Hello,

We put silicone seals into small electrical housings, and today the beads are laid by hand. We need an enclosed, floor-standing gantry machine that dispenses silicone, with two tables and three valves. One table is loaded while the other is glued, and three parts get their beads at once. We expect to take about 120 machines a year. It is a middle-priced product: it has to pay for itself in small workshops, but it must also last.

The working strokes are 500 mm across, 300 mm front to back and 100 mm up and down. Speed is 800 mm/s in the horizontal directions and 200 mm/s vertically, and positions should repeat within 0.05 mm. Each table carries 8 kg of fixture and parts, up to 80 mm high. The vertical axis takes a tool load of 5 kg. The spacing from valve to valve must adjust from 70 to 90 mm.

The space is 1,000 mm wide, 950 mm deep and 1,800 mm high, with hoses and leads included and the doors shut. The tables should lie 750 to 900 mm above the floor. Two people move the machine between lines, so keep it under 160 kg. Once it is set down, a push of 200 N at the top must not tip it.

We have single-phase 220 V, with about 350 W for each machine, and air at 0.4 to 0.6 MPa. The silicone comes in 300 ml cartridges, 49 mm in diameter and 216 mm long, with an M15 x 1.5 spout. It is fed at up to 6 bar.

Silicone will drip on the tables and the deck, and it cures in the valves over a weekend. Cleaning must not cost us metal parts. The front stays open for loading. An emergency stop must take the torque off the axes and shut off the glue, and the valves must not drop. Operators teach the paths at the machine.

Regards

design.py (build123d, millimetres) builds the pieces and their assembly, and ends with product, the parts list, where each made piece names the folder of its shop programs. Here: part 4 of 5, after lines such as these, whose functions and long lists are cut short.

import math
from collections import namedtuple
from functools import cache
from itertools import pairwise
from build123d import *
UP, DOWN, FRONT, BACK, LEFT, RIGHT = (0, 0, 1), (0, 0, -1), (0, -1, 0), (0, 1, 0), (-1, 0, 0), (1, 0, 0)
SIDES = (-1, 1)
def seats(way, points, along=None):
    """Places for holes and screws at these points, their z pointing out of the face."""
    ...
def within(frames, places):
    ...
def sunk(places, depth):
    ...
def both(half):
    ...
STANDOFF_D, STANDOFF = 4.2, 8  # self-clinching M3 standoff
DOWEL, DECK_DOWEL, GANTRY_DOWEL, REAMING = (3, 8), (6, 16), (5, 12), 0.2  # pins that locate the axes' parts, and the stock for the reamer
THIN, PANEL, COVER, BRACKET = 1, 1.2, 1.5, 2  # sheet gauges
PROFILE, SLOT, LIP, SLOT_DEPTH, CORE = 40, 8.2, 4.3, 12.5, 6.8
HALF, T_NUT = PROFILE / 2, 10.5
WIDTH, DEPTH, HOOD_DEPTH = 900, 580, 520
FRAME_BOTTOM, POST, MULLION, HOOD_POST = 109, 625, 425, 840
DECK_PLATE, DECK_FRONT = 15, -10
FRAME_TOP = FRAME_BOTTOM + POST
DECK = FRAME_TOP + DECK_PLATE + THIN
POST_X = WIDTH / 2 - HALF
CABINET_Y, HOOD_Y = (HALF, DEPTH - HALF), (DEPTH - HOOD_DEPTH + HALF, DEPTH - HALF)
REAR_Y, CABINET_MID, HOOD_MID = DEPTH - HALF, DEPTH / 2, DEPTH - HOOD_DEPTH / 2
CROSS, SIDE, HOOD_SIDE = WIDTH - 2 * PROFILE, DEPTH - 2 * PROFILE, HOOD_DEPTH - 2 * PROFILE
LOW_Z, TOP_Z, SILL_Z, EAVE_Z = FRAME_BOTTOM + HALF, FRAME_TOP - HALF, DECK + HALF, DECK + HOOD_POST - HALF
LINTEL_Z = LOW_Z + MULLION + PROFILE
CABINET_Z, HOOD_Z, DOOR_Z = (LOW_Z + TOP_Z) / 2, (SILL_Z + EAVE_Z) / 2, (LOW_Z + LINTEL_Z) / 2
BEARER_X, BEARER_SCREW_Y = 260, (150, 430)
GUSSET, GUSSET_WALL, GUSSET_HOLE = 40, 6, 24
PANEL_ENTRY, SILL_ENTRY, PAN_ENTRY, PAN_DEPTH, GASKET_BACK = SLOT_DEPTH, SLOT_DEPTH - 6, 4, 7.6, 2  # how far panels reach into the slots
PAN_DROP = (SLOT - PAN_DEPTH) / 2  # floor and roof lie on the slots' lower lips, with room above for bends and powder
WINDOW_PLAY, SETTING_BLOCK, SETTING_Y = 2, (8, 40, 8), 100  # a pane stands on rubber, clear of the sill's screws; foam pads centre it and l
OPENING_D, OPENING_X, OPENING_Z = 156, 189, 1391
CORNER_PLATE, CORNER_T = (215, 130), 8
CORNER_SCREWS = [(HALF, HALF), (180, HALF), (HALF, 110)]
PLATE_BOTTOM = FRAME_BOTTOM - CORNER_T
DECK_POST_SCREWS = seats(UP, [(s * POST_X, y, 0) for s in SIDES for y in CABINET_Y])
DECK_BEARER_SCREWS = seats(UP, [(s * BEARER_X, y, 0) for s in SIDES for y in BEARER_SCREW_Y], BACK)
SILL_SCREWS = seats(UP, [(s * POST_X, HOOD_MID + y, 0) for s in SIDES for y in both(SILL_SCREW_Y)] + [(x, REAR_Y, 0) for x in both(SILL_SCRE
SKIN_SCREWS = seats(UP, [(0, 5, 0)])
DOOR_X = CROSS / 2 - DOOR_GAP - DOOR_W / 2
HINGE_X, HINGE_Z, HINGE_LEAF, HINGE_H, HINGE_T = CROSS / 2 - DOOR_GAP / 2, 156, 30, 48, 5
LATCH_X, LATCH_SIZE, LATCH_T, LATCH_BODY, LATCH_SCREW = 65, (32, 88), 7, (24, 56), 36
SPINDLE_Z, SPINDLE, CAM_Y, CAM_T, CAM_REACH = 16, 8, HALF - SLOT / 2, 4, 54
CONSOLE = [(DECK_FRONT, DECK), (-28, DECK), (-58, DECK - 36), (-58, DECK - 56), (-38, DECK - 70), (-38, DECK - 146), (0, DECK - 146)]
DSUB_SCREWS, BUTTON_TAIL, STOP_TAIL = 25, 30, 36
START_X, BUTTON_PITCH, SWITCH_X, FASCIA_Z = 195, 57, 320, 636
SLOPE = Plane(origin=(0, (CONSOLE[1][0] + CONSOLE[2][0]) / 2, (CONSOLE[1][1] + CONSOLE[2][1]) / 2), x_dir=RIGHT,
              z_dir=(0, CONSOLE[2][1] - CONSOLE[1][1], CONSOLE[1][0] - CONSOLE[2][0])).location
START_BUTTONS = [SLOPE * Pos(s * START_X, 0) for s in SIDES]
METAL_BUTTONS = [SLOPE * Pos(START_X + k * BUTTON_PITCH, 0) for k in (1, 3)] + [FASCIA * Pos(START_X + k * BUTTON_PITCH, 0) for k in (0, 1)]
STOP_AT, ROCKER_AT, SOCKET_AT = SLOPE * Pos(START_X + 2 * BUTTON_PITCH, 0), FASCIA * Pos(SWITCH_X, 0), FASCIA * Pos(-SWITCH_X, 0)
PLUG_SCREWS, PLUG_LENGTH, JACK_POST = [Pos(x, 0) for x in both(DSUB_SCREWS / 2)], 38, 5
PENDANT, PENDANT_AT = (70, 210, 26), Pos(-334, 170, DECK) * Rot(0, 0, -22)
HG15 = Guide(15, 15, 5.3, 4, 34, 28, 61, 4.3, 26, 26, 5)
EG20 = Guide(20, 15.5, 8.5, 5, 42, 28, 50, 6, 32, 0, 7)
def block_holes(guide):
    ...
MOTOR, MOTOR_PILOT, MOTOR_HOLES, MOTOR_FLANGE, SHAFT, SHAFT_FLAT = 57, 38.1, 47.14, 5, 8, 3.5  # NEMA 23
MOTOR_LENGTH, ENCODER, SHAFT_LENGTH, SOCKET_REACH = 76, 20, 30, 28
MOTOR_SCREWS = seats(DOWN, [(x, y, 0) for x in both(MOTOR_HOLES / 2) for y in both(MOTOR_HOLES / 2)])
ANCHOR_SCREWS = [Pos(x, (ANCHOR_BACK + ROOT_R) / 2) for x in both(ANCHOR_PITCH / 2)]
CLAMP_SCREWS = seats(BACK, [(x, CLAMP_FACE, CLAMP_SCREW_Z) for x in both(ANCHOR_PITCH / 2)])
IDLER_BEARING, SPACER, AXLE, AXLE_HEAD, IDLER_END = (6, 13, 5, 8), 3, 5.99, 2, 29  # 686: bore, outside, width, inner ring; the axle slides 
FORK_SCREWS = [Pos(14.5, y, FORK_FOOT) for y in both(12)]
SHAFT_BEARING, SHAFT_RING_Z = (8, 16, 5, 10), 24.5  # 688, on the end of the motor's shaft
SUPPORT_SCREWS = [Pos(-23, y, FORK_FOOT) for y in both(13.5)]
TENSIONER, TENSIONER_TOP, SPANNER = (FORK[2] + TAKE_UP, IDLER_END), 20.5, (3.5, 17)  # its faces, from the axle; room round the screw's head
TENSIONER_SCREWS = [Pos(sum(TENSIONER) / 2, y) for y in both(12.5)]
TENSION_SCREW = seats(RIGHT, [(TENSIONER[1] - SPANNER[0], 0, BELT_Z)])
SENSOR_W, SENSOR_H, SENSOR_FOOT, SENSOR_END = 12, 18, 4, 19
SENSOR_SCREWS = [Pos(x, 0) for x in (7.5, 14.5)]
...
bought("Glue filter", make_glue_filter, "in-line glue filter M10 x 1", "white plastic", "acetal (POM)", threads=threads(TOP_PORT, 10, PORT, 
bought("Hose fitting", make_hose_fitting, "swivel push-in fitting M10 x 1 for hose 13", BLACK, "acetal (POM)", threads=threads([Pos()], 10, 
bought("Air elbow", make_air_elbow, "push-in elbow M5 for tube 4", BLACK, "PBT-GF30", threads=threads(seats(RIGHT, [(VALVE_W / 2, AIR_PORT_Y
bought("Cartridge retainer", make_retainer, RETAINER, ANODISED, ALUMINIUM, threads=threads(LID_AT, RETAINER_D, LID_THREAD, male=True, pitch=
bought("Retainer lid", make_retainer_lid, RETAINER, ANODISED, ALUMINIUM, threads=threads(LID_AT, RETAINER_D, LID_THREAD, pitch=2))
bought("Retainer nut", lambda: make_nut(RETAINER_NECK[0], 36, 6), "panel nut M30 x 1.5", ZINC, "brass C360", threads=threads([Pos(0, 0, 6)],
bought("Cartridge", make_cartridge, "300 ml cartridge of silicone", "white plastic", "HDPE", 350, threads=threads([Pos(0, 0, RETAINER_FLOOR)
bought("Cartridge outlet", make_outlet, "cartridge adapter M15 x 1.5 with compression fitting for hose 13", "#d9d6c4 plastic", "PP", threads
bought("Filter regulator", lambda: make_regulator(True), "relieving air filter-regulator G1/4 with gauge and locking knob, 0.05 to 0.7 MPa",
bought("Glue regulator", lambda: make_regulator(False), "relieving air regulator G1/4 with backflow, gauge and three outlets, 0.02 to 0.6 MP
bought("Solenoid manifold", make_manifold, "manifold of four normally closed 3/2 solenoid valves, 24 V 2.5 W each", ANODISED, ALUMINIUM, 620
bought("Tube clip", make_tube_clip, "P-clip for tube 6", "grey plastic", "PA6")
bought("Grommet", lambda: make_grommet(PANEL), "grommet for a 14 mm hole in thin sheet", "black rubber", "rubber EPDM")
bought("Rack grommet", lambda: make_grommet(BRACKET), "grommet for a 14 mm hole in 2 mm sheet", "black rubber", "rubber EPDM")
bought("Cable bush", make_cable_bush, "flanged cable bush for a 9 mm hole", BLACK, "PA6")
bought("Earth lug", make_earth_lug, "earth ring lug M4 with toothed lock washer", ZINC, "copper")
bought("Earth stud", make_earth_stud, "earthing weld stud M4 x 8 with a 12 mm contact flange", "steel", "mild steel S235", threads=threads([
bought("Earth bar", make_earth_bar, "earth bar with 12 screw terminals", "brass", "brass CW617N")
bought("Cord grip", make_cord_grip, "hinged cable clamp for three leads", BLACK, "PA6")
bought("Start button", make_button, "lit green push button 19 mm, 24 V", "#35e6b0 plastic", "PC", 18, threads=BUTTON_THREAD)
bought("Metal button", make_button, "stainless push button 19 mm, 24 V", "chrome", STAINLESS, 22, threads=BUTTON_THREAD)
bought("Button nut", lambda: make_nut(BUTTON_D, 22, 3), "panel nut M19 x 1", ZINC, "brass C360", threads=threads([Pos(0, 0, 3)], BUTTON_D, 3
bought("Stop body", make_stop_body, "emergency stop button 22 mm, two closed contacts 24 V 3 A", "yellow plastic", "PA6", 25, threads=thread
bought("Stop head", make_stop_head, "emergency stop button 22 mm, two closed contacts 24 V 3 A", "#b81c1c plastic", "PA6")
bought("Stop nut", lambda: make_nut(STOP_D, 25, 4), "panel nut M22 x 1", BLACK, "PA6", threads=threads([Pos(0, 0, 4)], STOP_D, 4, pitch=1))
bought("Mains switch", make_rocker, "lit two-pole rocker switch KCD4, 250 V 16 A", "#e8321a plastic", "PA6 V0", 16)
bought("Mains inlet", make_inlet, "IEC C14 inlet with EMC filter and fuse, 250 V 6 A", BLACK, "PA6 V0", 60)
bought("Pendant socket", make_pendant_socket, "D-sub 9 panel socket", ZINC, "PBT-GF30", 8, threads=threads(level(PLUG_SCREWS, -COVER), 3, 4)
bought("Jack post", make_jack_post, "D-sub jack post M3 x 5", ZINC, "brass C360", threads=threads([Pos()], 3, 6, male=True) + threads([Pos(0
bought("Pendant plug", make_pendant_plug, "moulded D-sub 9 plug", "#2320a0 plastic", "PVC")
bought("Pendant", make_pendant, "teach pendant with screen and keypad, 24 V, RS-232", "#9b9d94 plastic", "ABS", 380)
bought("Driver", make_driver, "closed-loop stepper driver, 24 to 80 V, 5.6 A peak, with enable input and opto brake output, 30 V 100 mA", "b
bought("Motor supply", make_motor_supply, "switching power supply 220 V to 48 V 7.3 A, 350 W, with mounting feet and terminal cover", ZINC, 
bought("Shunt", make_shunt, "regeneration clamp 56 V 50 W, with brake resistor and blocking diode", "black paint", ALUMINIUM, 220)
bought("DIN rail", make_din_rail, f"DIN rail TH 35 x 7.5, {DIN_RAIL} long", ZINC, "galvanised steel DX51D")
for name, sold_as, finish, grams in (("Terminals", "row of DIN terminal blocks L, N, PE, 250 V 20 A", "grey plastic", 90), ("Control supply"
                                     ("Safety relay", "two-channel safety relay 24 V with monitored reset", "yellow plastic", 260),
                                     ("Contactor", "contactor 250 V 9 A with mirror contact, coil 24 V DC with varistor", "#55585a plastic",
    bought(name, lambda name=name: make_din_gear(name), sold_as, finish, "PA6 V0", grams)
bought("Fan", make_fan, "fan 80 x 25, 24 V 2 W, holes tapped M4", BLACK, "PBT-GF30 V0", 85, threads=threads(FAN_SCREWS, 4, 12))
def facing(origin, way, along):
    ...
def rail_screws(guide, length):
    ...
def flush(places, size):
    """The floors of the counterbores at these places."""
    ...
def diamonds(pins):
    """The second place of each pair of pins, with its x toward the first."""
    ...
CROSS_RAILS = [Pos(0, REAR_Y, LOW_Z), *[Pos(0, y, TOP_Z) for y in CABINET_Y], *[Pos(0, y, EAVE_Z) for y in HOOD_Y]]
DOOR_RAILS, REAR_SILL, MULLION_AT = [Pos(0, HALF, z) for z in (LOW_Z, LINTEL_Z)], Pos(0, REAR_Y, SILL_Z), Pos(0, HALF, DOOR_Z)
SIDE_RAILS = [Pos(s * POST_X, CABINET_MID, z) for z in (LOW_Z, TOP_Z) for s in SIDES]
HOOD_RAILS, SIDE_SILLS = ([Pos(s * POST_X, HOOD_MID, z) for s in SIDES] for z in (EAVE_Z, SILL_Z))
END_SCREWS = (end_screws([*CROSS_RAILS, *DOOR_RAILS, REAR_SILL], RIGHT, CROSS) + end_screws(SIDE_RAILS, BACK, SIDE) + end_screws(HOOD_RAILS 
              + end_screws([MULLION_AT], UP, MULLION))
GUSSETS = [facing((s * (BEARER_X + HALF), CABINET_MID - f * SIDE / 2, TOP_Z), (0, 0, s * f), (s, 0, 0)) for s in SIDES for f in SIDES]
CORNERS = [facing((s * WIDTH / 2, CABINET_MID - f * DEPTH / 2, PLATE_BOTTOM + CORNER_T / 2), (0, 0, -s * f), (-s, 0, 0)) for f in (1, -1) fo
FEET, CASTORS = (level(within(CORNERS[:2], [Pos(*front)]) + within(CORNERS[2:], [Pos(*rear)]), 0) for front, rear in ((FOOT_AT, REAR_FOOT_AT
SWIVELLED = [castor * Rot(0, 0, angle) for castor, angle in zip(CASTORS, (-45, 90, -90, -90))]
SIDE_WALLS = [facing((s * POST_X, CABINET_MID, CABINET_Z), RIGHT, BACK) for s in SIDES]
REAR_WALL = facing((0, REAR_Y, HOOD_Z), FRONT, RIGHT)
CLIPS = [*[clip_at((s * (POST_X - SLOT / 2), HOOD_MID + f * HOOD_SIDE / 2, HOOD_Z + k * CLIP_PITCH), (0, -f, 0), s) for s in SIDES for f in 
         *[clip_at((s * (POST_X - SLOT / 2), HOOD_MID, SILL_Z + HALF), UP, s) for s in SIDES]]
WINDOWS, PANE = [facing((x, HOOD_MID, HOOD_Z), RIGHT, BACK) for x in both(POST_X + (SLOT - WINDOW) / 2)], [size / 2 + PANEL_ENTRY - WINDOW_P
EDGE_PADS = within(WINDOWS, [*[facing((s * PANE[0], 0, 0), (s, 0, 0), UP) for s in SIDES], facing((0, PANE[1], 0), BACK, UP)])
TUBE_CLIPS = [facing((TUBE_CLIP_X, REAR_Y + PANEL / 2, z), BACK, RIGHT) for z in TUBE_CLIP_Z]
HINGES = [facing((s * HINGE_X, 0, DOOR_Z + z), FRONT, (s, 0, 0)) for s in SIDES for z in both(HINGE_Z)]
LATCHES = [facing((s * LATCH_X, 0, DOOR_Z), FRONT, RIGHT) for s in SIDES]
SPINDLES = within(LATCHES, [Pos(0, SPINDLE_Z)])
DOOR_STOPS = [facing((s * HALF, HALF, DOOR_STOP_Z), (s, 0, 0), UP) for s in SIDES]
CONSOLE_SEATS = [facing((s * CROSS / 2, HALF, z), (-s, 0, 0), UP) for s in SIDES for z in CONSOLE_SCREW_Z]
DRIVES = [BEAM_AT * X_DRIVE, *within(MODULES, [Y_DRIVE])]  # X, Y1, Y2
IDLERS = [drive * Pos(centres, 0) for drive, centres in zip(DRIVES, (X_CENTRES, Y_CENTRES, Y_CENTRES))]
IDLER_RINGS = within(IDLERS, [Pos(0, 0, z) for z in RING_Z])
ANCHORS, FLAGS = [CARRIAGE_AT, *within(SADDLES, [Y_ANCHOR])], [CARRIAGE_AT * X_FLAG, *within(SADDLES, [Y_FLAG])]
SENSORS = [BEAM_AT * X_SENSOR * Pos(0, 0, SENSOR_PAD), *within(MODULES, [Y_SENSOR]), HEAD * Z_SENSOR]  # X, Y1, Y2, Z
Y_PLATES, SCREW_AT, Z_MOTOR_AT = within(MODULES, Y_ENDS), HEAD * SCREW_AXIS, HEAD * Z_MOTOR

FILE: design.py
# Pins locate in pairs: a round dowel sets the place, and a diamond pin the angle.
DECK_PINS, COLUMN_PINS = sunk(within(MODULES, Y_DOWELS), (DECK_DOWEL[1] + THIN) / 2), sunk(DECK_COLUMN_DOWELS, (GANTRY_DOWEL[1] + THIN) / 2)
BEAM_PINS = sunk(within([BEAM_AT], BEAM_DOWELS[0] + BEAM_DOWELS[1]), GANTRY_DOWEL[1] - COLUMN_WALL)
TABLE_PINS, BAR_PINS = sunk(within(SADDLES, TABLE_DOWELS), DOWEL[1] / 2), sunk(within([HEAD], BAR_DOWELS), DOWEL[1] / 2)
HEAD_PINS = sunk(within([CARRIAGE_AT], PAD_DOWELS) + within([HEAD], THRUST_DOWELS + FOOT_DOWELS + Z_PLATE_DOWELS), DOWEL[1] / 2)
DOORS = [facing((s * DOOR_X, 0, DOOR_Z), FRONT, (s, 0, 0)) for s in SIDES]
CORNER_SEATS = [facing((*tuple((corner * Pos(*at)).position)[:2], FRAME_BOTTOM), DOWN, slot) for corner in CORNERS for at, slot in zip(CORNER_SCREWS, (RIGHT, RIGHT, BACK))]
GEAR_DRIVERS, GEAR_RAIL, AIR_UNIT, GLUE_REGULATOR = within([GEAR], DRIVERS), GEAR * DIN_AT, BACK_WALL * AIR_UNIT_AT, RACK_AT * GLUE_REGULATOR_AT
CARTRIDGES, FOOT_RING = within([RACK_AT], RETAINERS), SCREW_AT * Pos(0, 0, Z_BOTTOM - FOOT_BEARING[2])
ON_RAIL = {name: GEAR_RAIL * Pos(size[0], 0) for name, size in DIN_GEAR.items()}
BOARD_TOP = GEAR * BOARD_AT * Pos(0, 0, STANDOFF - BRACKET + BOARD_T)
OPENINGS = [facing((x, REAR_Y - PANEL / 2, OPENING_Z), FRONT, RIGHT) for x in both(OPENING_X)]
EARTH_Z, FRAME_EARTH = (GEAR * EARTH_BAR_AT).position.Z, facing((BEARER_X, 480, TOP_Z - HALF), DOWN, BACK)
STUDS = [*[facing((s * (HINGE_X - 45), PANEL, DOOR_Z - 80), BACK, RIGHT) for s in SIDES],  # the doors, the sides, the back, the floor and the console
         *[facing((s * (POST_X - PANEL / 2), 499, EARTH_Z - LUG_REACH), (-s, 0, 0), (0, -s, 0)) for s in SIDES],
         facing((340, REAR_Y - PANEL / 2, EARTH_Z - LUG_REACH), FRONT, RIGHT), Pos(85.5, 456, LOW_Z - PAN_DROP + PAN_DEPTH / 2),
         facing((SWITCH_X + CONSOLE_EARTH_X, CONSOLE[4][0] + COVER, FASCIA_Z - LUG_REACH), BACK, LEFT)]
LUGS = [*sunk(STUDS, -STUD_FLANGE), GEAR * EARTH_AT, *within([Pos(0, 0, DECK - THIN)], DECK_EARTH), FRAME_EARTH * Rot(0, 0, -90)]  # then the mounting plate, the deck and the frame
PLACES = {}


def copies(name, places):
    shape, PLACES[name] = MAKERS[name](), places
    return [place * shape for place in places]


def every(*names):
    return [f"{name}-{k + 1}" for name in names for k in range(len(PLACES[name]))]


def share(k, of, *names):
    """The k-th of so many equal shares of these pieces' copies."""
    return [copy for name in names for copy in every(name)[k * len(PLACES[name]) // of:(k + 1) * len(PLACES[name]) // of]]


def place_of(copy):
    name, _, number = copy.rpartition("-")
    return PLACES[name][int(number) - 1]


def where(test, *names):
    return [copy for copy in every(*names) if test(place_of(copy).position)]


def numbered(name, *numbers):
    return [f"{name}-{number}" for number in numbers]


# ================================================================ order of assembly
def put(pieces, way, travel, **more):
    return {"put": pieces, "from": tuple(way), "travel": travel, **more}


def along(pieces, travel, axis="z_axis", sign=1):
    """Steps that bring copies in along an axis of their own, one step for each direction."""
    ways = {}
    for copy in pieces:
        ways.setdefault(tuple(round(sign * v, 4) + 0 for v in getattr(place_of(copy), axis).direction), []).append(copy)
    return [put(some, way, travel) for way, some in ways.items()]


def driven(*lists):
    return [step for pieces in lists for step in along(pieces, 50)]


def from_cabinet(screws, *last):
    """Screws that are carried in through a door opening."""
    return {"put": screws, "path": [*last, (0, 0, -250), (0, -DEPTH, 0)]}


def slid(nuts):
    return along(nuts, WIDTH, "x_axis")


def group(name, first, *steps):
    return {"group": name, "steps": [{"put": first}, *steps]}


def stud(k):
    return along(numbered("Earth stud", k), 10)


def earthed(k):
    return along(numbered("Earth lug", k), 10) + along(numbered("Earth nut", k), 10)


def belt_axis(k):
    """Steps that fit motor, idler, belt and tensioner of belt drive k to its beam or base."""
    up, mine = DRIVES[k].z_axis.direction, lambda *names: share(k, 3, *names)
    rings, spacers = list(zip(mine("Idler inner ring"), mine("Idler outer ring"))), mine("Idler spacer")
    aside = [group(f"motor {k}", mine("Motor", "Motor shaft", "Encoder"), put(mine("Pulley"), up, 30), *driven(mine("Pulley screw")), put(mine("Shaft inner ring", "Shaft outer ring"), up, 15)),
             group(f"idler {k}", mine("Idler"), put(rings[0], -up, 15), put(spacers[:1], up, 15), put(rings[1], up, 15)),
             group(f"fork {k}", mine("Idler axle"), put([f"@idler {k}"], up, 35), put(spacers[1:], up, 15), put(mine("Idler fork"), up, 35))]
    return aside, [put([f"@motor {k}"], -up, 40), *driven(share(k, 4, "Motor screw")), put(mine("Tension block"), up, 80), *driven(mine("Tension block screw")),
                   put([f"@fork {k}"], up, 80), {"put": [every("X belt", "Y belt")[k]], "in_place": "wound"}, put(mine("Shaft support"), up, 80), *driven(mine("Support screw"), mine("Tension screw"), mine("Fork screw"))]


def clamped(k):
    """With the anchor's teeth in the belt, the clamp slides in along the trough, and its screws follow through the wall."""
    axes = DRIVES[k].y_axis.direction, DRIVES[k].x_axis.direction * (1 if k == 0 else -1) * 80, DRIVES[k].z_axis.direction * 90
    return [{"put": share(k, 3, "Belt clamp"), "path": [tuple(move) for move in axes]}, *driven(share(k, 3, "Clamp screw"))]


def y_module(k):
    mine = lambda *names: share(k, 2, *names)
    aside, steps = belt_axis(k + 1)
    return [*aside,
            group(f"saddle {k}", mine("Saddle"), *along(mine("Table dowel", "Table diamond pin"), 10), put(mine("Y anchor") + share(k + 1, 3, "Flag"), DOWN, 20), *driven(mine("Y anchor screw"), share(k + 1, 4, "Flag screw"))),
            group(f"module {k}", mine("Y base"), put(mine("Y rail"), UP, 40), *driven(mine("Y rail screw")), put(mine("Y block"), FRONT, 160), *steps,
                  put(share(k + 1, 4, "Home sensor"), UP, 30), *driven(share(k, 3, "Sensor screw")), put([f"@saddle {k}"], UP, 50), *driven(mine("Saddle screw")), *clamped(k + 1),
                  *along(mine("Y end plate"), 20, "y_axis", -1), *driven(mine("End plate screw")), *along(share(k, 3, "Buffer"), 5), put(mine("Y cover"), UP, 30), *driven(mine("Y cover screw")),
                  put(mine("Table"), UP, 10), *driven(mine("Table screw"))),
            put([f"@module {k}"], UP, 120), from_cabinet(mine("Module screw"))]


def valve(k):
    mine = lambda *names: share(k, 3, *names)
    inlet = [put(["Glue filter-1"], UP, 12), put(["Hose fitting-1"], UP, 12)] if k == 1 else [put(share(k // 2, 2, "Hose tail"), UP, 12)]
    return group(f"valve {k}", mine("Valve holder"), *along(mine("Holder pin"), 15), put(mine("Height screw"), UP, 20), put(mine("Barrel"), UP, 110), *driven(mine("Pinch screw")), put(mine("Nozzle"), DOWN, 12),
                 put(mine("Liner"), UP, 140), put(mine("Nipple"), UP, 12), put(mine("Valve", "Valve spool"), UP, 12), put(mine("Air elbow"), RIGHT, 8), *inlet)


def door(k):
    mine = lambda *names: share(k, 2, *names)
    return [group(f"door {k}", mine("Door"), *stud(k + 1), *earthed(k + 1), put(share(k, 3, "Clinch nut"), BACK, 15), put(mine("Latch body", "Latch lever") + ["Keys-1"] * (k == 0), FRONT, 30), *driven(mine("Latch screw")),
                  put(mine("Latch cam"), BACK, 10), *driven(mine("Cam screw")), put(mine("Frame leaf", "Door leaf"), FRONT, 15), *driven(mine("Door screw"))),
            {"put": [f"@door {k}"], "turn": {"at": (SIDES[k] * HALF, CAM_Y, DOOR_Z), "axis": (0, 0, -SIDES[k]), "angle": 3}, "path": [(SIDES[k] * 12, 0, 0), (0, -40, 0)]}, *driven(mine("Hinge screw"))]

def order():
    def at_height(z, *names):
        return where(lambda p: abs(p.Z - z) <= HALF + LIP + 0.1, *names)

    def rail_ends(z):
        return where(lambda p: abs(p.Z - z) < 1, "End screw")

    mullion_screws, top_screws = where(lambda p: abs(p.X) < 1, "End screw"), rail_ends(TOP_Z)
    grip_nut = where(lambda p: PROFILE < p.X < CROSS / 2 - 1, "T-nut M5")
    x_aside, x_steps = belt_axis(0)
    return [
        # cabinet
        {"put": ["Floor-1"]}, *stud(6), *earthed(6), put(["Door rail-1"], FRONT, 20), put(["Cross rail-1"], BACK, 20), put(["Side rail-1"], LEFT, 20), put(["Side rail-2"], RIGHT, 20),
        *slid(at_height(LOW_Z, "T-nut M8")),
        group("mullion", ["Mullion-1"], *slid(where(lambda p: abs(p.X) < PROFILE, "T-nut M5")), *driven(mullion_screws)), put(["@mullion"], RIGHT, WIDTH / 2), put(["Door rail-2"], RIGHT, WIDTH / 2), *slid(grip_nut),
        *driven(rail_ends(LOW_Z), rail_ends(LINTEL_Z)), put(every("Cabinet post"), UP, POST), put(where(lambda p: abs(p.X) > CROSS / 2 - 1 and p.Z < DECK, "T-nut M5"), UP, POST),
        put(["Cord grip-1"], UP, 10), *driven(every("Cord grip screw")),
        *[step for k in range(4) for step in (group(f"corner {k}", [every("Corner plate", "Rear corner plate")[k]], put(share(k, 4, "Castor fork", "Castor wheel"), DOWN, 30), put(share(k, 4, "Castor nut"), UP, 20)),
                                              put([f"@corner {k}"], DOWN, 30))], *driven(every("Corner screw")),
        *[step for k in range(4) for step in (group(f"foot {k}", share(k, 4, "Foot"), put(share(k, 4, "Foot nut"), UP, 35)), put([f"@foot {k}"], DOWN, 25))],
        *[step for k in range(2) for step in (group(f"side {k}", share(k, 2, "Side panel"), *stud(k + 3), *earthed(k + 3), {"put": share(k, 2, "Side gasket"), "in_place": "wound"}), put([f"@side {k}"], UP, POST))],
        # control gear, wired on the bench
        group("gear", ["Gear plate-1"], put(every("Standoff", "Plate nut"), BACK, 12),
              put(every("Driver", "Motor supply", "Shunt", "DIN rail", "Solenoid manifold", "Controller board", "Earth bar") + ["Earth lug-8"], FRONT, 20),
              *driven(every("Gear screw", "Manifold screw", "Board screw", "Earth bar screw"), ["Earth screw-1"]), put(every(*DIN_GEAR), FRONT, 10)),
        group("back", ["Back panel-1"], *stud(5), *earthed(5), put(share(2, 3, "Clinch nut"), BACK, 10), {"put": ["Back gasket-1"], "in_place": "wound"}, put(["@gear"], FRONT, 20), *driven(every("Gear plate screw"))),
        put(["@back"], UP, POST), put(["Fan-1"], FRONT, 20), put(["Mains inlet-1"], BACK, 70), put(every("Grommet", "Filter regulator"), BACK, 20), *driven(every("Fan screw"), share(0, 2, "Regulator screw")),
        # top frame and deck
        group("top frame", ["Cross rail-2"], put(["Bearer-1", "Bearer-2"], BACK, 20), put(where(lambda p: p.Z > LINTEL_Z and PROFILE < p.Y < DEPTH - PROFILE, "T-nut M8") + ["T-nut M4-1"], BACK, DEPTH),
              put(["Earth lug-10"], DOWN, 10), *driven(every("Frame earth screw")), put(["Cross rail-3"], BACK, 20), put(where(lambda p: p.Z > LINTEL_Z and not PROFILE < p.Y < DEPTH - PROFILE, "T-nut M8"), RIGHT, WIDTH), put(every("Gusset"), UP, 40),
              *driven(every("Gusset screw"), [c for c in top_screws if abs(place_of(c).position.X) < POST_X - 1])), put(["@top frame"], UP, 50),
        *[step for k, s in enumerate(SIDES) for step in (group(f"top rail {k}", [f"Side rail-{k + 3}"], *driven([c for c in top_screws if s * place_of(c).position.X > POST_X - 1])), put([f"@top rail {k}"], UP, 60))],
        group("deck", ["Deck-1"], *along(every("Deck dowel", "Deck diamond pin", "Column dowel", "Column diamond pin"), 20), put(["Earth lug-9"], DOWN, 10), *driven(["Earth screw-2"])), put(["@deck"], UP, 20), *driven(every("Deck screw")),
        put(every("Cable bush"), UP, 20), put(["Deck skin-1"], UP, 20), *driven(every("Skin screw")),
        *y_module(0), *y_module(1),
        # gantry
        *x_aside,
        group("carriage", ["X carriage-1"], *along(share(0, 4, "Head dowel", "Head diamond pin"), 10), put(["X anchor-1", "Flag-1"], BACK, 20), *driven(every("X anchor screw"), share(0, 4, "Flag screw"))),
        group("gantry", ["Beam-1"], put(every("X rail"), FRONT, 60), *driven(every("X rail screw")), put(every("X block"), LEFT, 200), put(["Sensor pad-1"], FRONT, 60), put(["Home sensor-1"], FRONT, 60),
              *driven(every("X sensor screw")), *x_steps, put(["@carriage"], FRONT, 80), *driven(every("Carriage screw")), *clamped(0), *along(every("Beam dowel", "Beam diamond pin"), 15),
              put(["Left column-1"], LEFT, 20), put(["Right column-1"], RIGHT, 20), *driven(every("Beam screw")), *along(share(2, 3, "Buffer"), 5)),
        put(["@gantry"], UP, 20), from_cabinet(every("Column screw")),
        group("case", ["X motor case-1"], *along(every("Case nut"), 10), {"put": ["Case trim-1"], "in_place": "wound"}), put(["@case"], BACK, 110), *driven(every("Case screw")), put(["X motor cover-1"], BACK, 110), put(["Cable hood-1", "Column cap-1"], UP, 30), *driven(where(lambda p: p.Y > COLUMN_FRONT, "Cover screw")),
        put(["X cover-1"], FRONT, 20), *driven(every("X cover screw")),
        # Z axis
        group("Z base", ["Z base-1"], *along(every("Head dowel")[1:] + every("Head diamond pin")[1:] + every("Rail pin"), 10), put(["Thrust block-1"], FRONT, 20), *driven(every("Thrust block screw")), *[put(share(k, 2, "Thrust inner ring", "Thrust outer ring"), UP, 50) for k in (0, 1)],
              put(["Thrust cap-1"], UP, 30), *driven(every("Cap screw")), *along(share(1, 2, "Z buffer"), 10)), put(["@Z base"], FRONT, 20), *driven(every("Z base screw")),
        put(["Z rail-1", "Home sensor-4"], FRONT, 30), *driven(every("Z rail screw"), share(2, 3, "Sensor screw")), put(every("Z block"), UP, 100),
        group("ball screw", every("Ball screw", "Ball nut"), put(["Nut holder-1"], DOWN, 150), *driven(every("Ball nut screw")), put(every("Foot inner ring", "Foot outer ring"), DOWN, 10)),
        put(["@ball screw"], DOWN, 50), put(["Locknut-1"], UP, 30),
        group("Z foot", ["Z foot-1"], *along(share(0, 2, "Z buffer"), 10)), put(["@Z foot"], DOWN, 25), *driven(every("Z foot screw")),
        put(["Z motor plate-1"], UP, 20), *driven(every("Motor plate screw")),
        group("Z motor", every("Z motor", "Z motor shaft", "Z brake", "Z encoder"), put(["Coupling-1"], DOWN, 20), *driven(["Coupling screw-2"])), put(["@Z motor"], UP, 40),
        *driven(share(3, 4, "Motor screw"), ["Coupling screw-1"]),
        group("slide", ["Z slide-1"], *along(every("Bar dowel", "Bar diamond pin"), 10), put(["Z flag-1"], RIGHT, 10), *driven(share(3, 4, "Flag screw"))), put(["@slide"], FRONT, 40), *driven(every("Slide screw", "Nut holder screw")),
        put(["Chain shelf-1"], UP, 120), *driven(every("Shelf screw")), put(every("Chain fixed end", "Chain moving end"), UP, 30), *driven(every("Chain screw", "Chain bolt")), put(every("Chain nut"), DOWN, 10),
        *[{"put": [link], "in_place": "opened"} for link in every("Chain link")],
        put(["Z motor cover-1"], FRONT, 80), put(["Z housing-1"], FRONT, 80), *driven(every("Housing screw"), where(lambda p: p.Y < COLUMN_FRONT, "Cover screw")),
        # valves
        *[valve(k) for k in range(3)], group("valve bar", ["Valve bar-1"], *[put([f"@valve {k}"], FRONT, 20) for k in range(3)], put(every("Holder washer"), BACK, 10), *driven(every("Holder screw"))),
        put(["@valve bar"], FRONT, 30), *driven(every("Bar screw")),
        # console: welded and coated, then fitted with its switches
        group("console", ["Console shell-1"], put(["Console rib-1", "Console end-1"], LEFT, 100), put(["Console rib-2", "Console end-2"], RIGHT, 100), *stud(7), *earthed(7),
              *driven(every("Start button", "Metal button", "Mains switch")), put(every("Stop body", "Stop head"), SLOPE.z_axis.direction, 50), *along(every("Button nut", "Stop nut"), 30),
              put(["Pendant socket-1"], BACK, 30), put(every("Jack post"), FRONT, 10), put(["Pendant plug-1"], FRONT, 10), *driven(every("Plug screw"))), put(["@console"], FRONT, 60), *[from_cabinet(share(k, 2, "Console screw"), (-20 * s, 0, 0), (0, 80, 0)) for k, s in enumerate(SIDES)],
        # hood
        group("hood", ["Rear sill-1"], put(every("Side sill"), UP, 50), *driven(rail_ends(SILL_Z)), put(every("Hood post"), UP, 50), put(where(lambda p: p.Z > DECK, "T-nut M5"), UP, HOOD_POST)),
        put(["@hood"], UP, 700), *driven(every("Sill screw")), put(every("Setting block"), UP, 20),
        *[step for k in range(2) for step in (group(f"pane {k}", share(k, 2, "Window"), *along(share(k, 2, "Edge pad"), 10)), put([f"@pane {k}"], UP, HOOD_POST))], *along(every("Window clip"), 15),
        group("rear wall", ["Rear panel-1"], {"put": ["Rear gasket-1", *every("Opening trim")], "in_place": "wound"}, *along(every("Tube clip"), 10), *driven(every("Clip screw")), *along(every("Clip nut"), 10)),
        put(["@rear wall"], UP, HOOD_POST),
        group("roof", ["Roof-1"], put(["Cross rail-4"], FRONT, 20), put(["Cross rail-5"], BACK, 20), put(["Hood rail-1"], LEFT, 20), put(["Hood rail-2"], RIGHT, 20), *driven(rail_ends(EAVE_Z))),
        put(["@roof"], UP, 60), put(every("Post cap"), UP, 15),
        group("rack", ["Glue rack-1"], put(["Rack grommet-1"], UP, 10), put(["Glue regulator-1"], BACK, 90), *driven(share(1, 2, "Regulator screw"))), put(["@rack"], BACK, 20), *driven(every("Rack screw")),
        put(every("Cartridge retainer"), UP, 150), put(every("Retainer nut"), DOWN, 20), put(every("Cartridge"), UP, 260), put(every("Cartridge outlet"), DOWN, 20), put(every("Retainer lid"), UP, 20),
        # doors
        *along(every("Door stop"), 20), *driven(every("Door stop screw")), *door(0), *door(1), put(["Pendant-1"], UP, 30),
    ]


# ================================================================ cables, tubes and hoses
POWER, PLUS, SIGNAL, EARTH, AIR, CLEAR_TUBE, HOSE = "black rubber", "red plastic", "grey plastic", "#7fae2a plastic", "#2a52c4 plastic", "#c9ccc4 plastic", "#cfcdb8 plastic"
BEND, HOSE_D, ARCH_TOP = 3.5, 13, 200  # the bend radius is in diameters
HOSE_BACK, HOSE_SAG = 710, (250, 150, 150)  # each hose hangs in a loop behind the rack; the left one gives 400 and needs 345, the others 195 and 150
RISER_X, UNDER_BEARER, PLUG_HEIGHT = -COLUMN_X - 3, TOP_Z - HALF - 6, 7
LANES = {"motor": (-11.5, 0), "encoder": (-5.5, 0), "brake": (-1, 2.5), "sensor": (-1, -2.5), 0: (3.2, 0), 1: (7.6, 0), 2: (12, 0)}  # across and up in the chain
DRIVER_OF = dict(zip(["X", "Z", "Y1", "Y2"], GEAR_DRIVERS))


def at(frame, x, y, z=0):
    return tuple((frame * Pos(x, y, z)).position)


def run(d, *corners, body="frame"):
    """Straight runs from corner to corner, joined by bends."""
    line = [Vector(corner) for corner in corners]
    ways = [(b - a).normalized() for a, b in pairwise(line)]
    points = [(line[0], ways[0])]
    for corner, (before, after) in zip(line[1:], pairwise(ways)):
        reach = BEND * d * math.tan(math.radians(before.get_angle(after) / 2))
        points += [(corner - before * reach, before), (corner + after * reach, after)]
    return [[body, tuple(point), tuple(way)] for point, way in [*points, (line[-1], ways[-1])]]


def cable(d, finish, through):
    return {"d": d, "finish": finish, "through": through}


def laid(d, finish, *corners):
    return cable(d, finish, run(d, *corners))


def plug(name):
    return at(BOARD_TOP, *BOARD_PLUGS[name], PLUG_HEIGHT)


def port(axis, name):
    return at(DRIVER_OF[axis], 0, DRIVER_PLUGS[name], DRIVER[2])


def terminal(name, k, row):
    _, width, height, depth = DIN_GEAR[name]
    return at(ON_RAIL[name], 9 * (k - (width // 9 - 1) / 2), row * (height / 2 - 9), depth - 16)


def into(end, y, level=None):
    """The last corners of a lead that enters a terminal from the front."""
    return [*([(end[0], y, level)] if level else []), (end[0], y, end[2]), end]


def jumper(d, finish, start, end, y):
    return laid(d, finish, *into(start, y)[::-1], *into(end, y))


def riser(lane, z):
    return (RISER_X - LANES[lane][1], CHAIN_Y + LANES[lane][0], z)


def to_head(d, lane, below, on_head):
    """From the cabinet up the left column, through every link of the chain and on over the head."""
    across, up = LANES[lane]
    start, end = at(CHAIN[0], -CHAIN_END, across, up), at(MOVING_END, -CHAIN_END, across, -up)
    links = [[f"link {k + 1}" if k >= HINGED else "frame", at(link, LINK / 2, across, up), tuple(link.x_axis.direction)] for k, link in enumerate(CHAIN[:-1])]
    return run(d, *below, riser(lane, start[2]), start) + links + run(d, end, *[at(HEAD, *corner) for corner in on_head], body="head")


def head_cables():
    (_, y, z), socket = at(HEAD.inverse() * MOVING_END, 0, 0), -Z_MOTOR_LENGTH - BRAKE - Z_ENCODER / 2
    motor, encoder, brake = at(Z_MOTOR, -9, SOCKET_REACH, socket), at(Z_MOTOR, 9, SOCKET_REACH, socket), at(Z_MOTOR, 0, SOCKET_REACH + 1, -Z_MOTOR_LENGTH - BRAKE + 7)
    sensor = (*Z_SENSOR_HOLE, Z_SENSOR.position.Z + SENSOR_END)
    for d, name, x, end in ((6, "motor", -38, motor), (5, "encoder", -44.5, encoder)):
        yield cable(d, POWER, to_head(d, name, [*into(port("Z", name), 420)[::-1], riser(name, port("Z", name)[2])], [(x, y + LANES[name][0], z), (x, *end[1:]), end]))
    yield cable(3, SIGNAL, to_head(3, "brake", [*into(plug("brake"), 490, 434)[::-1], riser("brake", 434)], [(-3, y - 1, z - 2.5), (-30, y - 1, z - 7), (-30, brake[1], brake[2]), brake]))
    yield cable(3, SIGNAL, to_head(3, "sensor", [*into(plug("sensor Z"), 490, 440)[::-1], riser("sensor", 440)],
                                   [(-11, y - 1, z + 2.5), (-11, 10, z + 9), (sensor[0], 10, z + 9), (*sensor[:2], z + 9), sensor]))


def axis_cables():
    socket, window = -MOTOR_LENGTH - ENCODER / 2, BEAM_TOP + 17
    for d, name, s in ((6, "motor", -1), (5, "encoder", 1)):
        start, end, down = at(DRIVES[0], 9 * s, SOCKET_REACH, socket), port("X", name), (5 * s - COLUMN_X, COLUMN_Y + 18.5)
        yield laid(d, POWER, start, (*start[:2], window), (down[0], 445, window), (*down, window), (*down, end[2]), *into(end, 425))
        for axis, drive in zip(("Y1", "Y2"), DRIVES[1:]):
            start, bend, end = at(drive, -9 * s, SOCKET_REACH, socket), at(drive, -9 * s, SOCKET_REACH + 24, socket), port(axis, name)
            yield laid(d, POWER, start, bend, (*bend[:2], end[2]), *into(end, 430 + 5 * s))
    start = at(SENSORS[0], SENSOR_END, 0, SENSOR_FOOT / 2)
    yield laid(3, SIGNAL, start, (4 - COLUMN_X, *start[1:]), (4 - COLUMN_X, start[1], 446), *into(plug("sensor X"), 490, 446))
    for k, module in enumerate(MODULES):
        x, y, z = at(module * Y_SENSOR_HOLE, 0, 0, SENSOR_FOOT / 2)
        yield laid(3, SIGNAL, at(SENSORS[k + 1], SENSOR_END, 0, SENSOR_FOOT / 2), (x, y, z), (x, y, UNDER_BEARER), (x, 340, UNDER_BEARER), (x, 340, 428), *into(plug(f"sensor Y{k + 1}"), 490, 428))


def console_cables():
    upper = {"start 1": START_BUTTONS[0], "start 2": START_BUTTONS[1], "reset": METAL_BUTTONS[0], "stop": STOP_AT, "pause": METAL_BUTTONS[1]}
    on_relay = {"reset": terminal("Safety relay", 3, 1), "stop": terminal("Safety relay", 4, 1)}  # two leads each: the reset's out and back, and a pair for each channel of the stop
    for k, (name, place) in enumerate({**upper, "purge": METAL_BUTTONS[2], "home": METAL_BUTTONS[3], "pendant": SOCKET_AT}.items()):
        tail, z = {"stop": STOP_TAIL, "pendant": 14}.get(name, BUTTON_TAIL), 668 if name in upper else FASCIA_Z
        (x, *socket), front = (on_relay[name], 385) if name in on_relay else (plug(name), 490)
        for beside in both(2) if name in on_relay else [0]:
            bend, y, end = at(place, beside, 0, -tail - 6), 100 + 8 * k + beside, (x + beside, *socket)
            yield laid(3, SIGNAL, at(place, beside, 0, -tail), *([bend, (*bend[:2], z)] if name in upper else []), (bend[0], y, z), (end[0], y, z), *into(end, front, z))
    for x, end, y in zip(MAINS_LEADS, (terminal("Terminals", 1, 1), terminal("Breaker", 1, 1)), (390, 400)):
        start = at(ROCKER_AT, x, 0, -24)
        yield laid(6, POWER, start, (start[0], y, start[2]), (start[0], y, end[2] + 60), *into(end, y, end[2] + 60))


def gear_cables():
    inlet = at(BACK_WALL * INLET_AT, 4, 0, -INLET[2])
    strip = [at(GEAR * SUPPLY_AT, SUPPLY[0] / 2 - 9, y, SUPPLY[2] - 10) for y in both(30)]
    shunt = [at(GEAR * SHUNT_AT, x, SHUNT[1] / 2 - 8, SHUNT[2] - 10) for x in range(-36, 37, 18)]
    yield jumper(6, POWER, inlet, terminal("Breaker", 1, -1), 445)
    yield jumper(6, POWER, terminal("Terminals", 4, -1), terminal("Control supply", 2, -1), 420)
    yield jumper(6, POWER, terminal("Terminals", 4, 1), terminal("Contactor", 0, 1), 405)
    yield jumper(6, POWER, terminal("Contactor", 1, -1), strip[0], 410)
    yield jumper(6, POWER, strip[1], shunt[-1], 480)
    for k, axis in enumerate(DRIVER_OF):
        yield jumper(5, POWER, shunt[k], port(axis, "power"), 440)
        yield jumper(4, SIGNAL, port(axis, "signal"), plug(f"driver {axis}"), 433 + 5 * k)
    yield jumper(3, SIGNAL, at(DRIVER_OF["Z"], 0, DRIVER_PLUGS["signal"] - 6, DRIVER[2]), plug("Z release"), 428)
    yield jumper(4, POWER, terminal("Control supply", 1, 1), plug("supply"), 432)
    yield jumper(3, POWER, terminal("Control supply", 2, 1), terminal("Safety relay", 0, 1), 418)
    yield jumper(3, SIGNAL, terminal("Safety relay", 1, 1), plug("safe"), 422)
    yield jumper(4, SIGNAL, terminal("Safety relay", 3, -1), terminal("Contactor", 3, -1), 422)
    for k, x in enumerate(SOLENOID_X):
        yield jumper(3, SIGNAL, plug(f"solenoid {k + 1}"), at(GEAR * MANIFOLD_AT, x, 40, 50), 476 - 4 * k)
    for s, finish in zip(SIDES, (POWER, PLUS)):
        yield jumper(2, finish, at(BOARD_TOP * Pos(*BOARD_PLUGS["fan"]), 0, 1.25 * s, PLUG_HEIGHT), at(BACK_WALL * FAN_AT, 34, 1.25 * s - 28, -PANEL - FAN[1]), 462)


def earth_leads():
    """A lead of its own from the bar to every metal part of the cabinet."""
    def to_bar(way, y):
        return into(at(GEAR * EARTH_BAR_AT, WAY_PITCH * (way - (EARTH_WAYS - 1) / 2), 0, EARTH_BAR[2] - 2), y)

    *doors, left, right, back, floor, console, plate, deck, frame = [at(lug, 0, LUG_REACH, 6) for lug in LUGS]
    yield laid(3, EARTH, *into(at(BACK_WALL * INLET_AT, -6, -4, -INLET[2]), 428)[::-1], *to_bar(4, 428))
    yield laid(3, EARTH, *into(terminal("Terminals", 2, -1), 481, EARTH_Z)[::-1], *to_bar(3, 481))
    yield laid(3, EARTH, *into(plate, 505)[::-1], *to_bar(0, 505))
    yield laid(3, EARTH, *into(back, 505)[::-1], *to_bar(11, 505))
    yield laid(3, EARTH, console, (console[0], 481, console[2]), (console[0], 481, EARTH_Z), *to_bar(7, 481))
    yield laid(3, EARTH, floor, *to_bar(5, floor[1]))
    for start, way in ((left, 1), (right, 10)):
        yield laid(3, EARTH, start, *to_bar(way, start[1]))
    for start, way in ((deck, 8), (frame, 9)):
        yield laid(3, EARTH, start, (*start[:2], EARTH_Z), *to_bar(way, start[1]))
    for k, ((x, y, z), s, way, back_y) in enumerate(zip(doors, SIDES, (2, 6), (493, 475))):
        side = s * (CROSS / 2 - 15)  # a hanging loop lets the door swing
        loop = [[f"door {k + 1}", (x, y, z), BACK], [f"door {k + 1}", (x, y + 16, z - 16), DOWN], ["frame", ((x + side) / 2, 48, EARTH_Z - 50), (0.6 * s, 0.8, 0)], ["frame", (side, 72, EARTH_Z - 20), UP]]
        yield cable(3, EARTH, loop + run(3, (side, 92, EARTH_Z), (side, back_y, EARTH_Z), *to_bar(way, back_y)))


def air_tubes():
    half = REGULATOR / 2
    outlet, grommet, inlet = at(AIR_UNIT, half + 16, 0, half + 4), at(BACK_WALL * GROMMETS[0], 0, 0, half + 4), at(GEAR * MANIFOLD_AT, MANIFOLD_INLET, -MANIFOLD[1] / 2 - 10, MANIFOLD[2] / 2 + 2)
    yield laid(TUBE, AIR, outlet, grommet, (grommet[0], inlet[1], grommet[2]), (grommet[0], inlet[1], 420), (*inlet[:2], 420), inlet)
    start, (x, y, z), clip_y = at(GEAR * MANIFOLD_AT, SOLENOID_X[3], -4, 60), at(BACK_WALL * GROMMETS[1], 0, 0, half + 4), at(TUBE_CLIPS[0], 0, 0, TUBE / 2 + TUBE_CLIP_WALL)[1]
    hole, inlet = at(RACK_AT * GLUE_AIR_HOLE, 0, 0), at(GLUE_REGULATOR, -half - 16, 0, half + 4)
    yield laid(TUBE, AIR, *into(start, 455, z)[::-1], (x, 455, z), (x, y, z), (x, y, 805), (x, clip_y, 845), (x, clip_y, 1210), (hole[0], clip_y, 1210), (*hole[:2], 1130), (*hole[:2], inlet[2]), inlet)
    for k, retainer in enumerate(CARTRIDGES):
        start, end = at(GLUE_REGULATOR, 10 * (-1, 1, 0)[k], -half - 12, half + 4), at(retainer, 0, 0, RETAINER_TOP + LID + AIR_COUPLING)
        yield laid(TUBE, AIR, start, (*start[:2], end[2] + 25 + 4 * k), (*end[:2], end[2] + 25 + 4 * k), end)
    _, y, z = at(HEAD.inverse() * MOVING_END, 0, 0)
    for k, valve_at in enumerate(VALVES):
        start, lane, side = at(GEAR * MANIFOLD_AT, SOLENOID_X[k], -4, 60), riser(k, UNDER_BEARER), Z_WIDTH / 2 + 6 + 4.4 * k
        below = [start, (start[0], lane[1], start[2]), (start[0], *lane[1:]), lane]
        x, front, _ = at(HEAD.inverse() * valve_at, *ELBOW)
        shoulder = ARCH_TOP - abs(x - side) / 2  # an arch over the elbow takes up the Z travel
        on_head = [(-18, y + LANES[k][0], z), (-18, 10 + 4.4 * k, z + 16), (side, 10 + 4.4 * k, z + 16), (side, -24, z + 16), (side, -24, 90), (side, -69, 90), (side, -69, shoulder)]
        arch = [["head", at(HEAD, (x + side) / 2, -73, ARCH_TOP), RIGHT if x > side else LEFT], ["head", at(HEAD, x, front, shoulder), DOWN], ["Z slide", at(valve_at, *ELBOW), DOWN]]
        yield cable(4, CLEAR_TUBE, to_head(4, k, below, on_head) + arch)


def to_cartridge(k, opening, way):
    """Out through an opening of the rear panel, down into a hanging loop that takes up the head's travel, and up to a cartridge."""
    outlet = Vector(at(CARTRIDGES[k], 0, 0, -OUTLET[1]))
    across = Vector(outlet.X - opening[0], outlet.Y - HOSE_BACK)
    bottom = outlet - across / 2 - Vector(0, 0, HOSE_SAG[k])
    down, up = (bottom + across * (s / 2) + Vector(0, 0, across.length / 2) for s in SIDES)
    hang = [(opening, way), ((*tuple(down)[:2], opening[2] - 160), DOWN), (down, DOWN), (bottom, across.normalized()), (up, UP), (outlet, UP)]
    return [["frame", tuple(point), tuple(heading)] for point, heading in hang]


def glue_hoses():
    tails = [["Z slide", at(valve_at, 0, 0, VALVE_Z[1] + HOSE_TAIL), UP] for valve_at in VALVES]
    fitting = ["Z slide", at(VALVES[1] * FITTING_END, 0, 0), tuple(FITTING_END.z_axis.direction)]
    yield cable(HOSE_D, HOSE, [tails[0], ["Z slide", (-257, 232, 1290), (0, 0.1, 1)], ["head", (-252, 320, 1388), (0, 1, 0.1)], *to_cartridge(0, (-225, REAR_Y, 1340), (0.1, 1, -0.3))])
    yield cable(HOSE_D, HOSE, [fitting, ["Z slide", (-73, 250, 1353), (0.55, 0.25, 0.8)], ["frame", (165, 470, 1445), (0.35, 0.8, -0.45)], *to_cartridge(1, (185, REAR_Y, 1385), (0, 0.9, -0.5))])
    yield cable(HOSE_D, HOSE, [tails[2], ["Z slide", (-76, 232, 1265), (0.1, 0.05, 1)], ["head", (-5, 295, 1382), (0.7, 0.6, 0.4)], *to_cartridge(2, (200, REAR_Y, 1324), (0.4, 0.85, -0.35))])


def pendant_lead():
    start, end = PENDANT_AT * Pos(10, -PENDANT[1] / 2 - 12, PENDANT[2] / 2), SOCKET_AT * Pos(0, 0, PLUG_LENGTH)
    loop = [Vector(p) for p in (tuple(start.position), (-390, 36, 780), (-402, 56, 835), (-400, 125, 905), (-368, 162, 928), (-330, 195, 885), (-326, 198, 830), (-352, 165, 800), (-386, 105, 816), (-402, 54, 812),
                                (-447, 38, 777), (-462, 5, 725), (-459, -35, 655), (-432, -72, 620), (-383, -98, 610), (-338, -108, 624), tuple(end.position))]
    ways = [-start.y_axis.direction, *[((c - b).normalized() + (b - a).normalized()).normalized() for a, b, c in zip(loop, loop[1:], loop[2:])], Vector(BACK)]
    return cable(5, POWER, [["frame", tuple(point), tuple(way)] for point, way in zip(loop, ways)])


# ================================================================ motion
AXES = ["X", "Y1", "Y2"]
FREE_LINKS = range(HINGED, LINKS)
VALVE_JOINTS = [f"valve {k + 1}" for k in range(len(VALVES))]
STROKE, BEAD_Y, SECOND_STATION = LINK / 2, (70, 160), 325
X_RANGE, Y_RANGE = (-X_TRAVEL / 2 - X_NOW, X_TRAVEL / 2 - X_NOW), (Y_HOME - Y_NOW, Y_HOME + Y_TRAVEL - Y_NOW)


def joint(name, kind, on, moves, place, axis, **more):
    return {"name": name, "type": kind, "on": on, "moves": moves, "at": tuple(place.position), "axis": tuple(axis), **more}


def move(seconds, **joints):
    if "X" in joints:
        joints |= {f"link {k + 1}": chain_turns(joints["X"])[k] - chain_turns(0)[k] for k in FREE_LINKS[:-1]}
    return {"move": joints, "seconds": seconds, "steady": True}


def traverse(start, end, **tables):
    """The head crosses by half links while the tables change over; each table goes (from, to)."""
    count = round(abs(end - start) / STROKE)
    return [move(STROKE / 400, X=start + (end - start) * k / count, **{name: a + (b - a) * k / count for name, (a, b) in tables.items()}) for k in range(1, count + 1)]


def bead(table, x, y=BEAD_Y):
    """Three closed beads, side by side."""
    return [move(0.6, Z=-Z_TRAVEL), move(0.1, **dict.fromkeys(VALVE_JOINTS, SPOOL_STROKE)), move(0.5, **{table: y[1]}), move(0.15, X=x[1]), move(0.5, **{table: y[0]}), move(0.15, X=x[0]),
            move(0.1, **dict.fromkeys(VALVE_JOINTS, 0)), move(0.6, Z=0)]


if __name__ == "__main__":
    assembly = Compound(children=[
        *copies("Floor", [Pos(0, CABINET_MID, LOW_Z - PAN_DROP) * Rot(180, 0, 0)]),  # Floor
        *copies("Cabinet post", [Pos(s * POST_X, y, CABINET_Z) for y in CABINET_Y for s in SIDES]),  # Cabinet post
        *copies("Hood post", [Pos(s * POST_X, y, HOOD_Z) for y in HOOD_Y for s in SIDES]),  # Hood post
        *copies("Cross rail", CROSS_RAILS),  # Cross rail
        *copies("Door rail", DOOR_RAILS),  # Door rail
        *copies("Side rail", SIDE_RAILS),  # Side rail
        *copies("Bearer", [Pos(x, CABINET_MID, TOP_Z) for x in both(BEARER_X)]),  # Bearer
        *copies("Mullion", [MULLION_AT]),  # Mullion
        *copies("Hood rail", HOOD_RAILS),  # Hood rail
        *copies("Side sill", SIDE_SILLS),  # Side sill
        *copies("Rear sill", [REAR_SILL]),  # Rear sill
        *copies("End screw", END_SCREWS),  # End screw
        *copies("Gusset", GUSSETS),  # Gusset
        *copies("Gusset screw", within(GUSSETS, GUSSET_SCREWS)),  # Gusset screw
        *copies("T-nut M8", sunk(within(GUSSETS, GUSSET_SCREWS), GUSSET_WALL) + within([Pos(0, 0, FRAME_TOP)], DECK_BEARER_SCREWS) + CORNER_SEATS[1::3] + CORNER_SEATS[2::3]),  # T-nut M8
        *copies("T-nut M5", sunk(within(HINGES, hinge_screws(1)), HINGE_T) + DOOR_STOPS + CONSOLE_SEATS + within([RACK_AT], RACK_SCREWS) + [CORD_GRIP_AT * Pos(CORD_GRIP_SCREW.position.X, 0)]),  # T-nut M5
        *copies("T-nut M4", [FRAME_EARTH]),  # T-nut M4
        *copies("Corner plate", CORNERS[:2]),  # Corner plate
        *copies("Rear corner plate", CORNERS[2:]),  # Rear corner plate
        *copies("Corner screw", sunk(CORNER_SEATS, -CORNER_T)),  # Corner screw
        *copies("Foot", FEET),  # Foot
        *copies("Foot nut", flipped(level(FEET, PLATE_BOTTOM))),  # Foot nut
        *copies("Castor fork", SWIVELLED),  # Castor fork
        *copies("Castor wheel", SWIVELLED),  # Castor wheel
        *copies("Castor nut", level(CASTORS, FRAME_BOTTOM)),  # Castor nut
        *copies("Side panel", SIDE_WALLS),  # Side panel
        *copies("Side gasket", SIDE_WALLS),  # Side gasket
        *copies("Back panel", [BACK_WALL]),  # Back panel
        *copies("Back gasket", sunk([BACK_WALL], PANEL / 2)),  # Back gasket
        *copies("Rear panel", [REAR_WALL]),  # Rear panel
        *copies("Rear gasket", [REAR_WALL]),  # Rear gasket
        *copies("Opening trim", OPENINGS),  # Opening trim
        *copies("Tube clip", TUBE_CLIPS),  # Tube clip
        *copies("Clip screw", within([REAR_WALL], TUBE_CLIP_SCREWS)),  # Clip screw
        *copies("Clip nut", sunk(TUBE_CLIPS, -2 * TUBE_CLIP_WALL)),  # Clip nut
        *copies("Window", WINDOWS),  # Window
        *copies("Edge pad", EDGE_PADS),  # Edge pad
        *copies("Setting block", [Pos(s * POST_X, HOOD_MID + y, DECK + PROFILE - SLOT_DEPTH) for s in SIDES for y in both(SETTING_Y)]),  # Setting block

        *copies("Window clip", CLIPS),  # Window clip
        *copies("Roof", [Pos(0, HOOD_MID, EAVE_Z - PAN_DROP)]),  # Roof
        *copies("Post cap", [Pos(s * POST_X, y, DECK + HOOD_POST) for y in HOOD_Y for s in SIDES]),  # Post cap
        *copies("Deck", [Pos(0, 0, DECK - THIN)]),  # Deck
        *copies("Deck screw", within([Pos(0, 0, DECK - THIN)], DECK_POST_SCREWS + DECK_BEARER_SCREWS)),  # Deck screw
        *copies("Cable bush", level(within(MODULES, [Y_SENSOR_HOLE]), FRAME_TOP)),  # Cable bush
        *copies("Deck skin", [Pos(0, 0, DECK)]),  # Deck skin
        *copies("Skin screw", level(SKIN_SCREWS, DECK)),  # Skin screw
        *copies("Sill screw", level(SILL_SCREWS, DECK + PROFILE - SLOT_DEPTH)),  # Sill screw
        *copies("Door", DOORS),  # Door
        *copies("Frame leaf", HINGES),  # Frame leaf
        *copies("Door leaf", HINGES),  # Door leaf
        *copies("Hinge screw", within(HINGES, hinge_screws(1))),  # Hinge screw
        *copies("Door screw", within(HINGES, hinge_screws(-1))),  # Door screw
        *copies("Clinch nut", flipped(sunk(within(HINGES, hinge_screws(-1)), HINGE_T + PANEL) + sunk(within([GEAR], GEAR_SCREWS), BRACKET + PANEL))),  # Clinch nut
        *copies("Latch body", LATCHES),  # Latch body
        *copies("Latch screw", within(LATCHES, seats(DOWN, [(0, y, -PANEL) for y in both(LATCH_SCREW)]))),  # Latch screw
        *copies("Latch lever", SPINDLES),  # Latch lever
        *copies("Latch cam", sunk([SPINDLES[0] * Rot(0, 0, 180), SPINDLES[1]], CAM_Y + CAM_T)),  # Latch cam
        *copies("Cam screw", flipped(sunk(SPINDLES, CAM_Y + CAM_T))),  # Cam screw
        *copies("Keys", SPINDLES[:1]),  # Keys
        *copies("Door stop", DOOR_STOPS),  # Door stop
        *copies("Door stop screw", sunk(DOOR_STOPS, -10)),  # Door stop screw
        *copies("Console shell", [Pos()]),  # Console shell
        *copies("Console end", [Pos(x, 0) for x in both((WIDTH - COVER) / 2)]),  # Console end
        *copies("Console rib", [Pos(x, 0) for x in both((CROSS - COVER) / 2)]),  # Console rib
        *copies("Console screw", sunk(CONSOLE_SEATS, -COVER)),  # Console screw
        *copies("Start button", START_BUTTONS),  # Start button
        *copies("Metal button", METAL_BUTTONS),  # Metal button
        *copies("Button nut", flipped(sunk(START_BUTTONS + METAL_BUTTONS, COVER))),  # Button nut
        *copies("Stop body", [STOP_AT]),  # Stop body
        *copies("Stop head", [STOP_AT]),  # Stop head
        *copies("Stop nut", flipped(sunk([STOP_AT], COVER))),  # Stop nut
        *copies("Mains switch", [ROCKER_AT]),  # Mains switch
        *copies("Pendant socket", [SOCKET_AT]),  # Pendant socket
        *copies("Jack post", within([SOCKET_AT], PLUG_SCREWS)),  # Jack post
        *copies("Pendant plug", [SOCKET_AT]),  # Pendant plug
        *copies("Plug screw", within([SOCKET_AT], level(PLUG_SCREWS, 14))),  # Plug screw
        *copies("Pendant", [PENDANT_AT]),  # Pendant
        *copies("Y base", MODULES),  # Y base
        *copies("Deck dowel", DECK_PINS[::2]),  # Deck dowel
        *copies("Deck diamond pin", diamonds(DECK_PINS)),  # Deck diamond pin
        *copies("Module screw", sunk(within(MODULES, Y_FOOT_SCREWS), -DECK_PLATE - THIN)),  # Module screw
        *copies("Y rail", within(MODULES, [Y_RAIL_AT])),  # Y rail
        *copies("Y rail screw", within(within(MODULES, [Y_RAIL_AT]), rail_screws(EG20, Y_RAIL))),  # Y rail screw
        *copies("Y block", within(SADDLES, Y_BLOCKS)),  # Y block
        *copies("Saddle", SADDLES),  # Saddle
        *copies("Saddle screw", within(SADDLES, level(within(Y_BLOCKS, block_holes(EG20)), SADDLE_Z + SADDLE_T))),  # Saddle screw
        *copies("Y anchor", ANCHORS[1:]),  # Y anchor
        *copies("Y anchor screw", within(ANCHORS[1:], level(ANCHOR_SCREWS, SADDLE_Z + SADDLE_T))),  # Y anchor screw
        *copies("Table", SADDLES),  # Table
        *copies("Table dowel", TABLE_PINS[::2]),  # Table dowel
        *copies("Table diamond pin", diamonds(TABLE_PINS)),  # Table diamond pin
        *copies("Table screw", within(SADDLES, TABLE_SCREWS)),  # Table screw
        *copies("Y end plate", Y_PLATES),  # Y end plate
        *copies("End plate screw", within(Y_PLATES, sunk(Y_END_SCREWS, 4 - Y_END))),  # End plate screw
        *copies("Y cover", MODULES),  # Y cover
        *copies("Y cover screw", within(Y_PLATES, Y_COVER_SCREWS)),  # Y cover screw
        *copies("Buffer", [plate * Y_BUFFERS[1 - k % 2] for k, plate in enumerate(Y_PLATES)] + within([BEAM_AT], X_BUFFERS)),  # Buffer
        *copies("Motor", DRIVES),  # Motor
        *copies("Motor shaft", DRIVES),  # Motor shaft
        *copies("Encoder", DRIVES),  # Encoder
        *copies("Motor screw", within([*DRIVES, Z_MOTOR_AT], sunk(MOTOR_SCREWS, -MOTOR_FLANGE))),  # Motor screw
        *copies("Pulley", DRIVES),  # Pulley
        *copies("Pulley screw", within(DRIVES, PULLEY_SCREWS)),  # Pulley screw
        *copies("Shaft inner ring", sunk(DRIVES, -SHAFT_RING_Z)),  # Shaft inner ring
        *copies("Shaft outer ring", sunk(DRIVES, -SHAFT_RING_Z)),  # Shaft outer ring
        *copies("Shaft support", DRIVES),  # Shaft support
        *copies("Support screw", within(DRIVES, SUPPORT_SCREWS)),  # Support screw
        *copies("Idler", IDLERS),  # Idler
        *copies("Idler inner ring", IDLER_RINGS),  # Idler inner ring
        *copies("Idler outer ring", IDLER_RINGS),  # Idler outer ring
        *copies("Idler spacer", sunk(IDLER_RINGS, -IDLER_BEARING[2])),  # Idler spacer
        *copies("Idler axle", IDLERS),  # Idler axle
        *copies("Idler fork", IDLERS),  # Idler fork
        *copies("Fork screw", within(IDLERS, FORK_SCREWS)),  # Fork screw
        *copies("Tension block", IDLERS),  # Tension block
        *copies("Tension block screw", within(IDLERS, level(TENSIONER_SCREWS, TENSIONER_TOP))),  # Tension block screw
        *copies("Tension screw", within(IDLERS, TENSION_SCREW)),  # Tension screw
        *copies("X belt", DRIVES[:1]),  # X belt
        *copies("Y belt", DRIVES[1:]),  # Y belt
        *copies("Belt clamp", ANCHORS),  # Belt clamp
        *copies("Clamp screw", within(ANCHORS, CLAMP_SCREWS)),  # Clamp screw
        *copies("Flag", FLAGS),  # Flag
        *copies("Flag screw", sunk(within(FLAGS, FLAG_SCREWS) + within([HEAD], Z_FLAG_SCREWS), -THIN)),  # Flag screw
        *copies("Home sensor", SENSORS),  # Home sensor
        *copies("Sensor pad", [BEAM_AT * X_SENSOR]),  # Sensor pad
        *copies("X sensor screw", within(SENSORS[:1], level(SENSOR_SCREWS, SENSOR_FOOT))),  # X sensor screw
        *copies("Sensor screw", within(SENSORS[1:], level(SENSOR_SCREWS, SENSOR_FOOT))),  # Sensor screw
        *copies("Left column", COLUMNS[:1]),  # Left column
        *copies("Right column", COLUMNS[1:]),  # Right column
        *copies("Column screw", sunk(within(COLUMNS, COLUMN_SCREWS), -DECK_PLATE - THIN)),  # Column screw
        *copies("Column dowel", COLUMN_PINS[::2]),  # Column dowel
        *copies("Column diamond pin", diamonds(COLUMN_PINS)),  # Column diamond pin
        *copies("Column cap", level(COLUMNS[1:], BEAM_TOP)),  # Column cap
        *copies("Beam", [BEAM_AT]),  # Beam
        *copies("Beam dowel", BEAM_PINS[::2]),  # Beam dowel
        *copies("Beam diamond pin", diamonds(BEAM_PINS)),  # Beam diamond pin
        *copies("Beam screw", within([BEAM_AT], [seat for s in SIDES for seat in beam_screws(s, BEAM / 2 + COLUMN_WALL)])),  # Beam screw
        *copies("X rail", within([BEAM_AT], X_RAILS)),  # X rail
        *copies("X rail screw", within(within([BEAM_AT], X_RAILS), rail_screws(HG15, X_RAIL))),  # X rail screw
        *copies("X block", within([CARRIAGE_AT], X_RAILS)),  # X block
        *copies("X carriage", [CARRIAGE_AT]),  # X carriage
        *copies("Carriage screw", within([CARRIAGE_AT], flush(level(within(X_RAILS, block_holes(HG15)), CARRIAGE_Z + CARRIAGE_T), 4))),  # Carriage screw
        *copies("X anchor", ANCHORS[:1]),  # X anchor
        *copies("X anchor screw", within([CARRIAGE_AT], flush(level(ANCHOR_SCREWS, CARRIAGE_Z + CARRIAGE_T), 4))),  # X anchor screw
        *copies("X cover", [BEAM_AT]),  # X cover
        *copies("X cover screw", within([BEAM_AT], sunk(X_COVER_SCREWS, -BRACKET))),  # X cover screw
        *copies("X motor case", [BEAM_AT]),  # X motor case
        *copies("Case screw", within([BEAM_AT], sunk(CASE_SCREWS, -COVER))),  # Case screw
        *copies("Case nut", flipped(sunk(within([BEAM_AT], CASE_COVER_SCREWS), COVER))),  # Case nut
        *copies("Case trim", [BEAM_AT * CASE_WINDOW_AT]),  # Case trim
        *copies("X motor cover", [BEAM_AT]),  # X motor cover
        *copies("Cable hood", COLUMNS[:1]),  # Cable hood
        *copies("Cover screw", sunk(within([BEAM_AT], CASE_COVER_SCREWS) + within(COLUMNS[:1], CABLE_HOOD_SCREWS) + within([HEAD], HOUSING_SIDE_SCREWS), -COVER)),  # Cover screw
        *copies("Chain fixed end", CHAIN[:1]),  # Chain fixed end
        *copies("Chain link", CHAIN[:-1]),  # Chain link
        *copies("Chain moving end", [MOVING_END]),  # Chain moving end
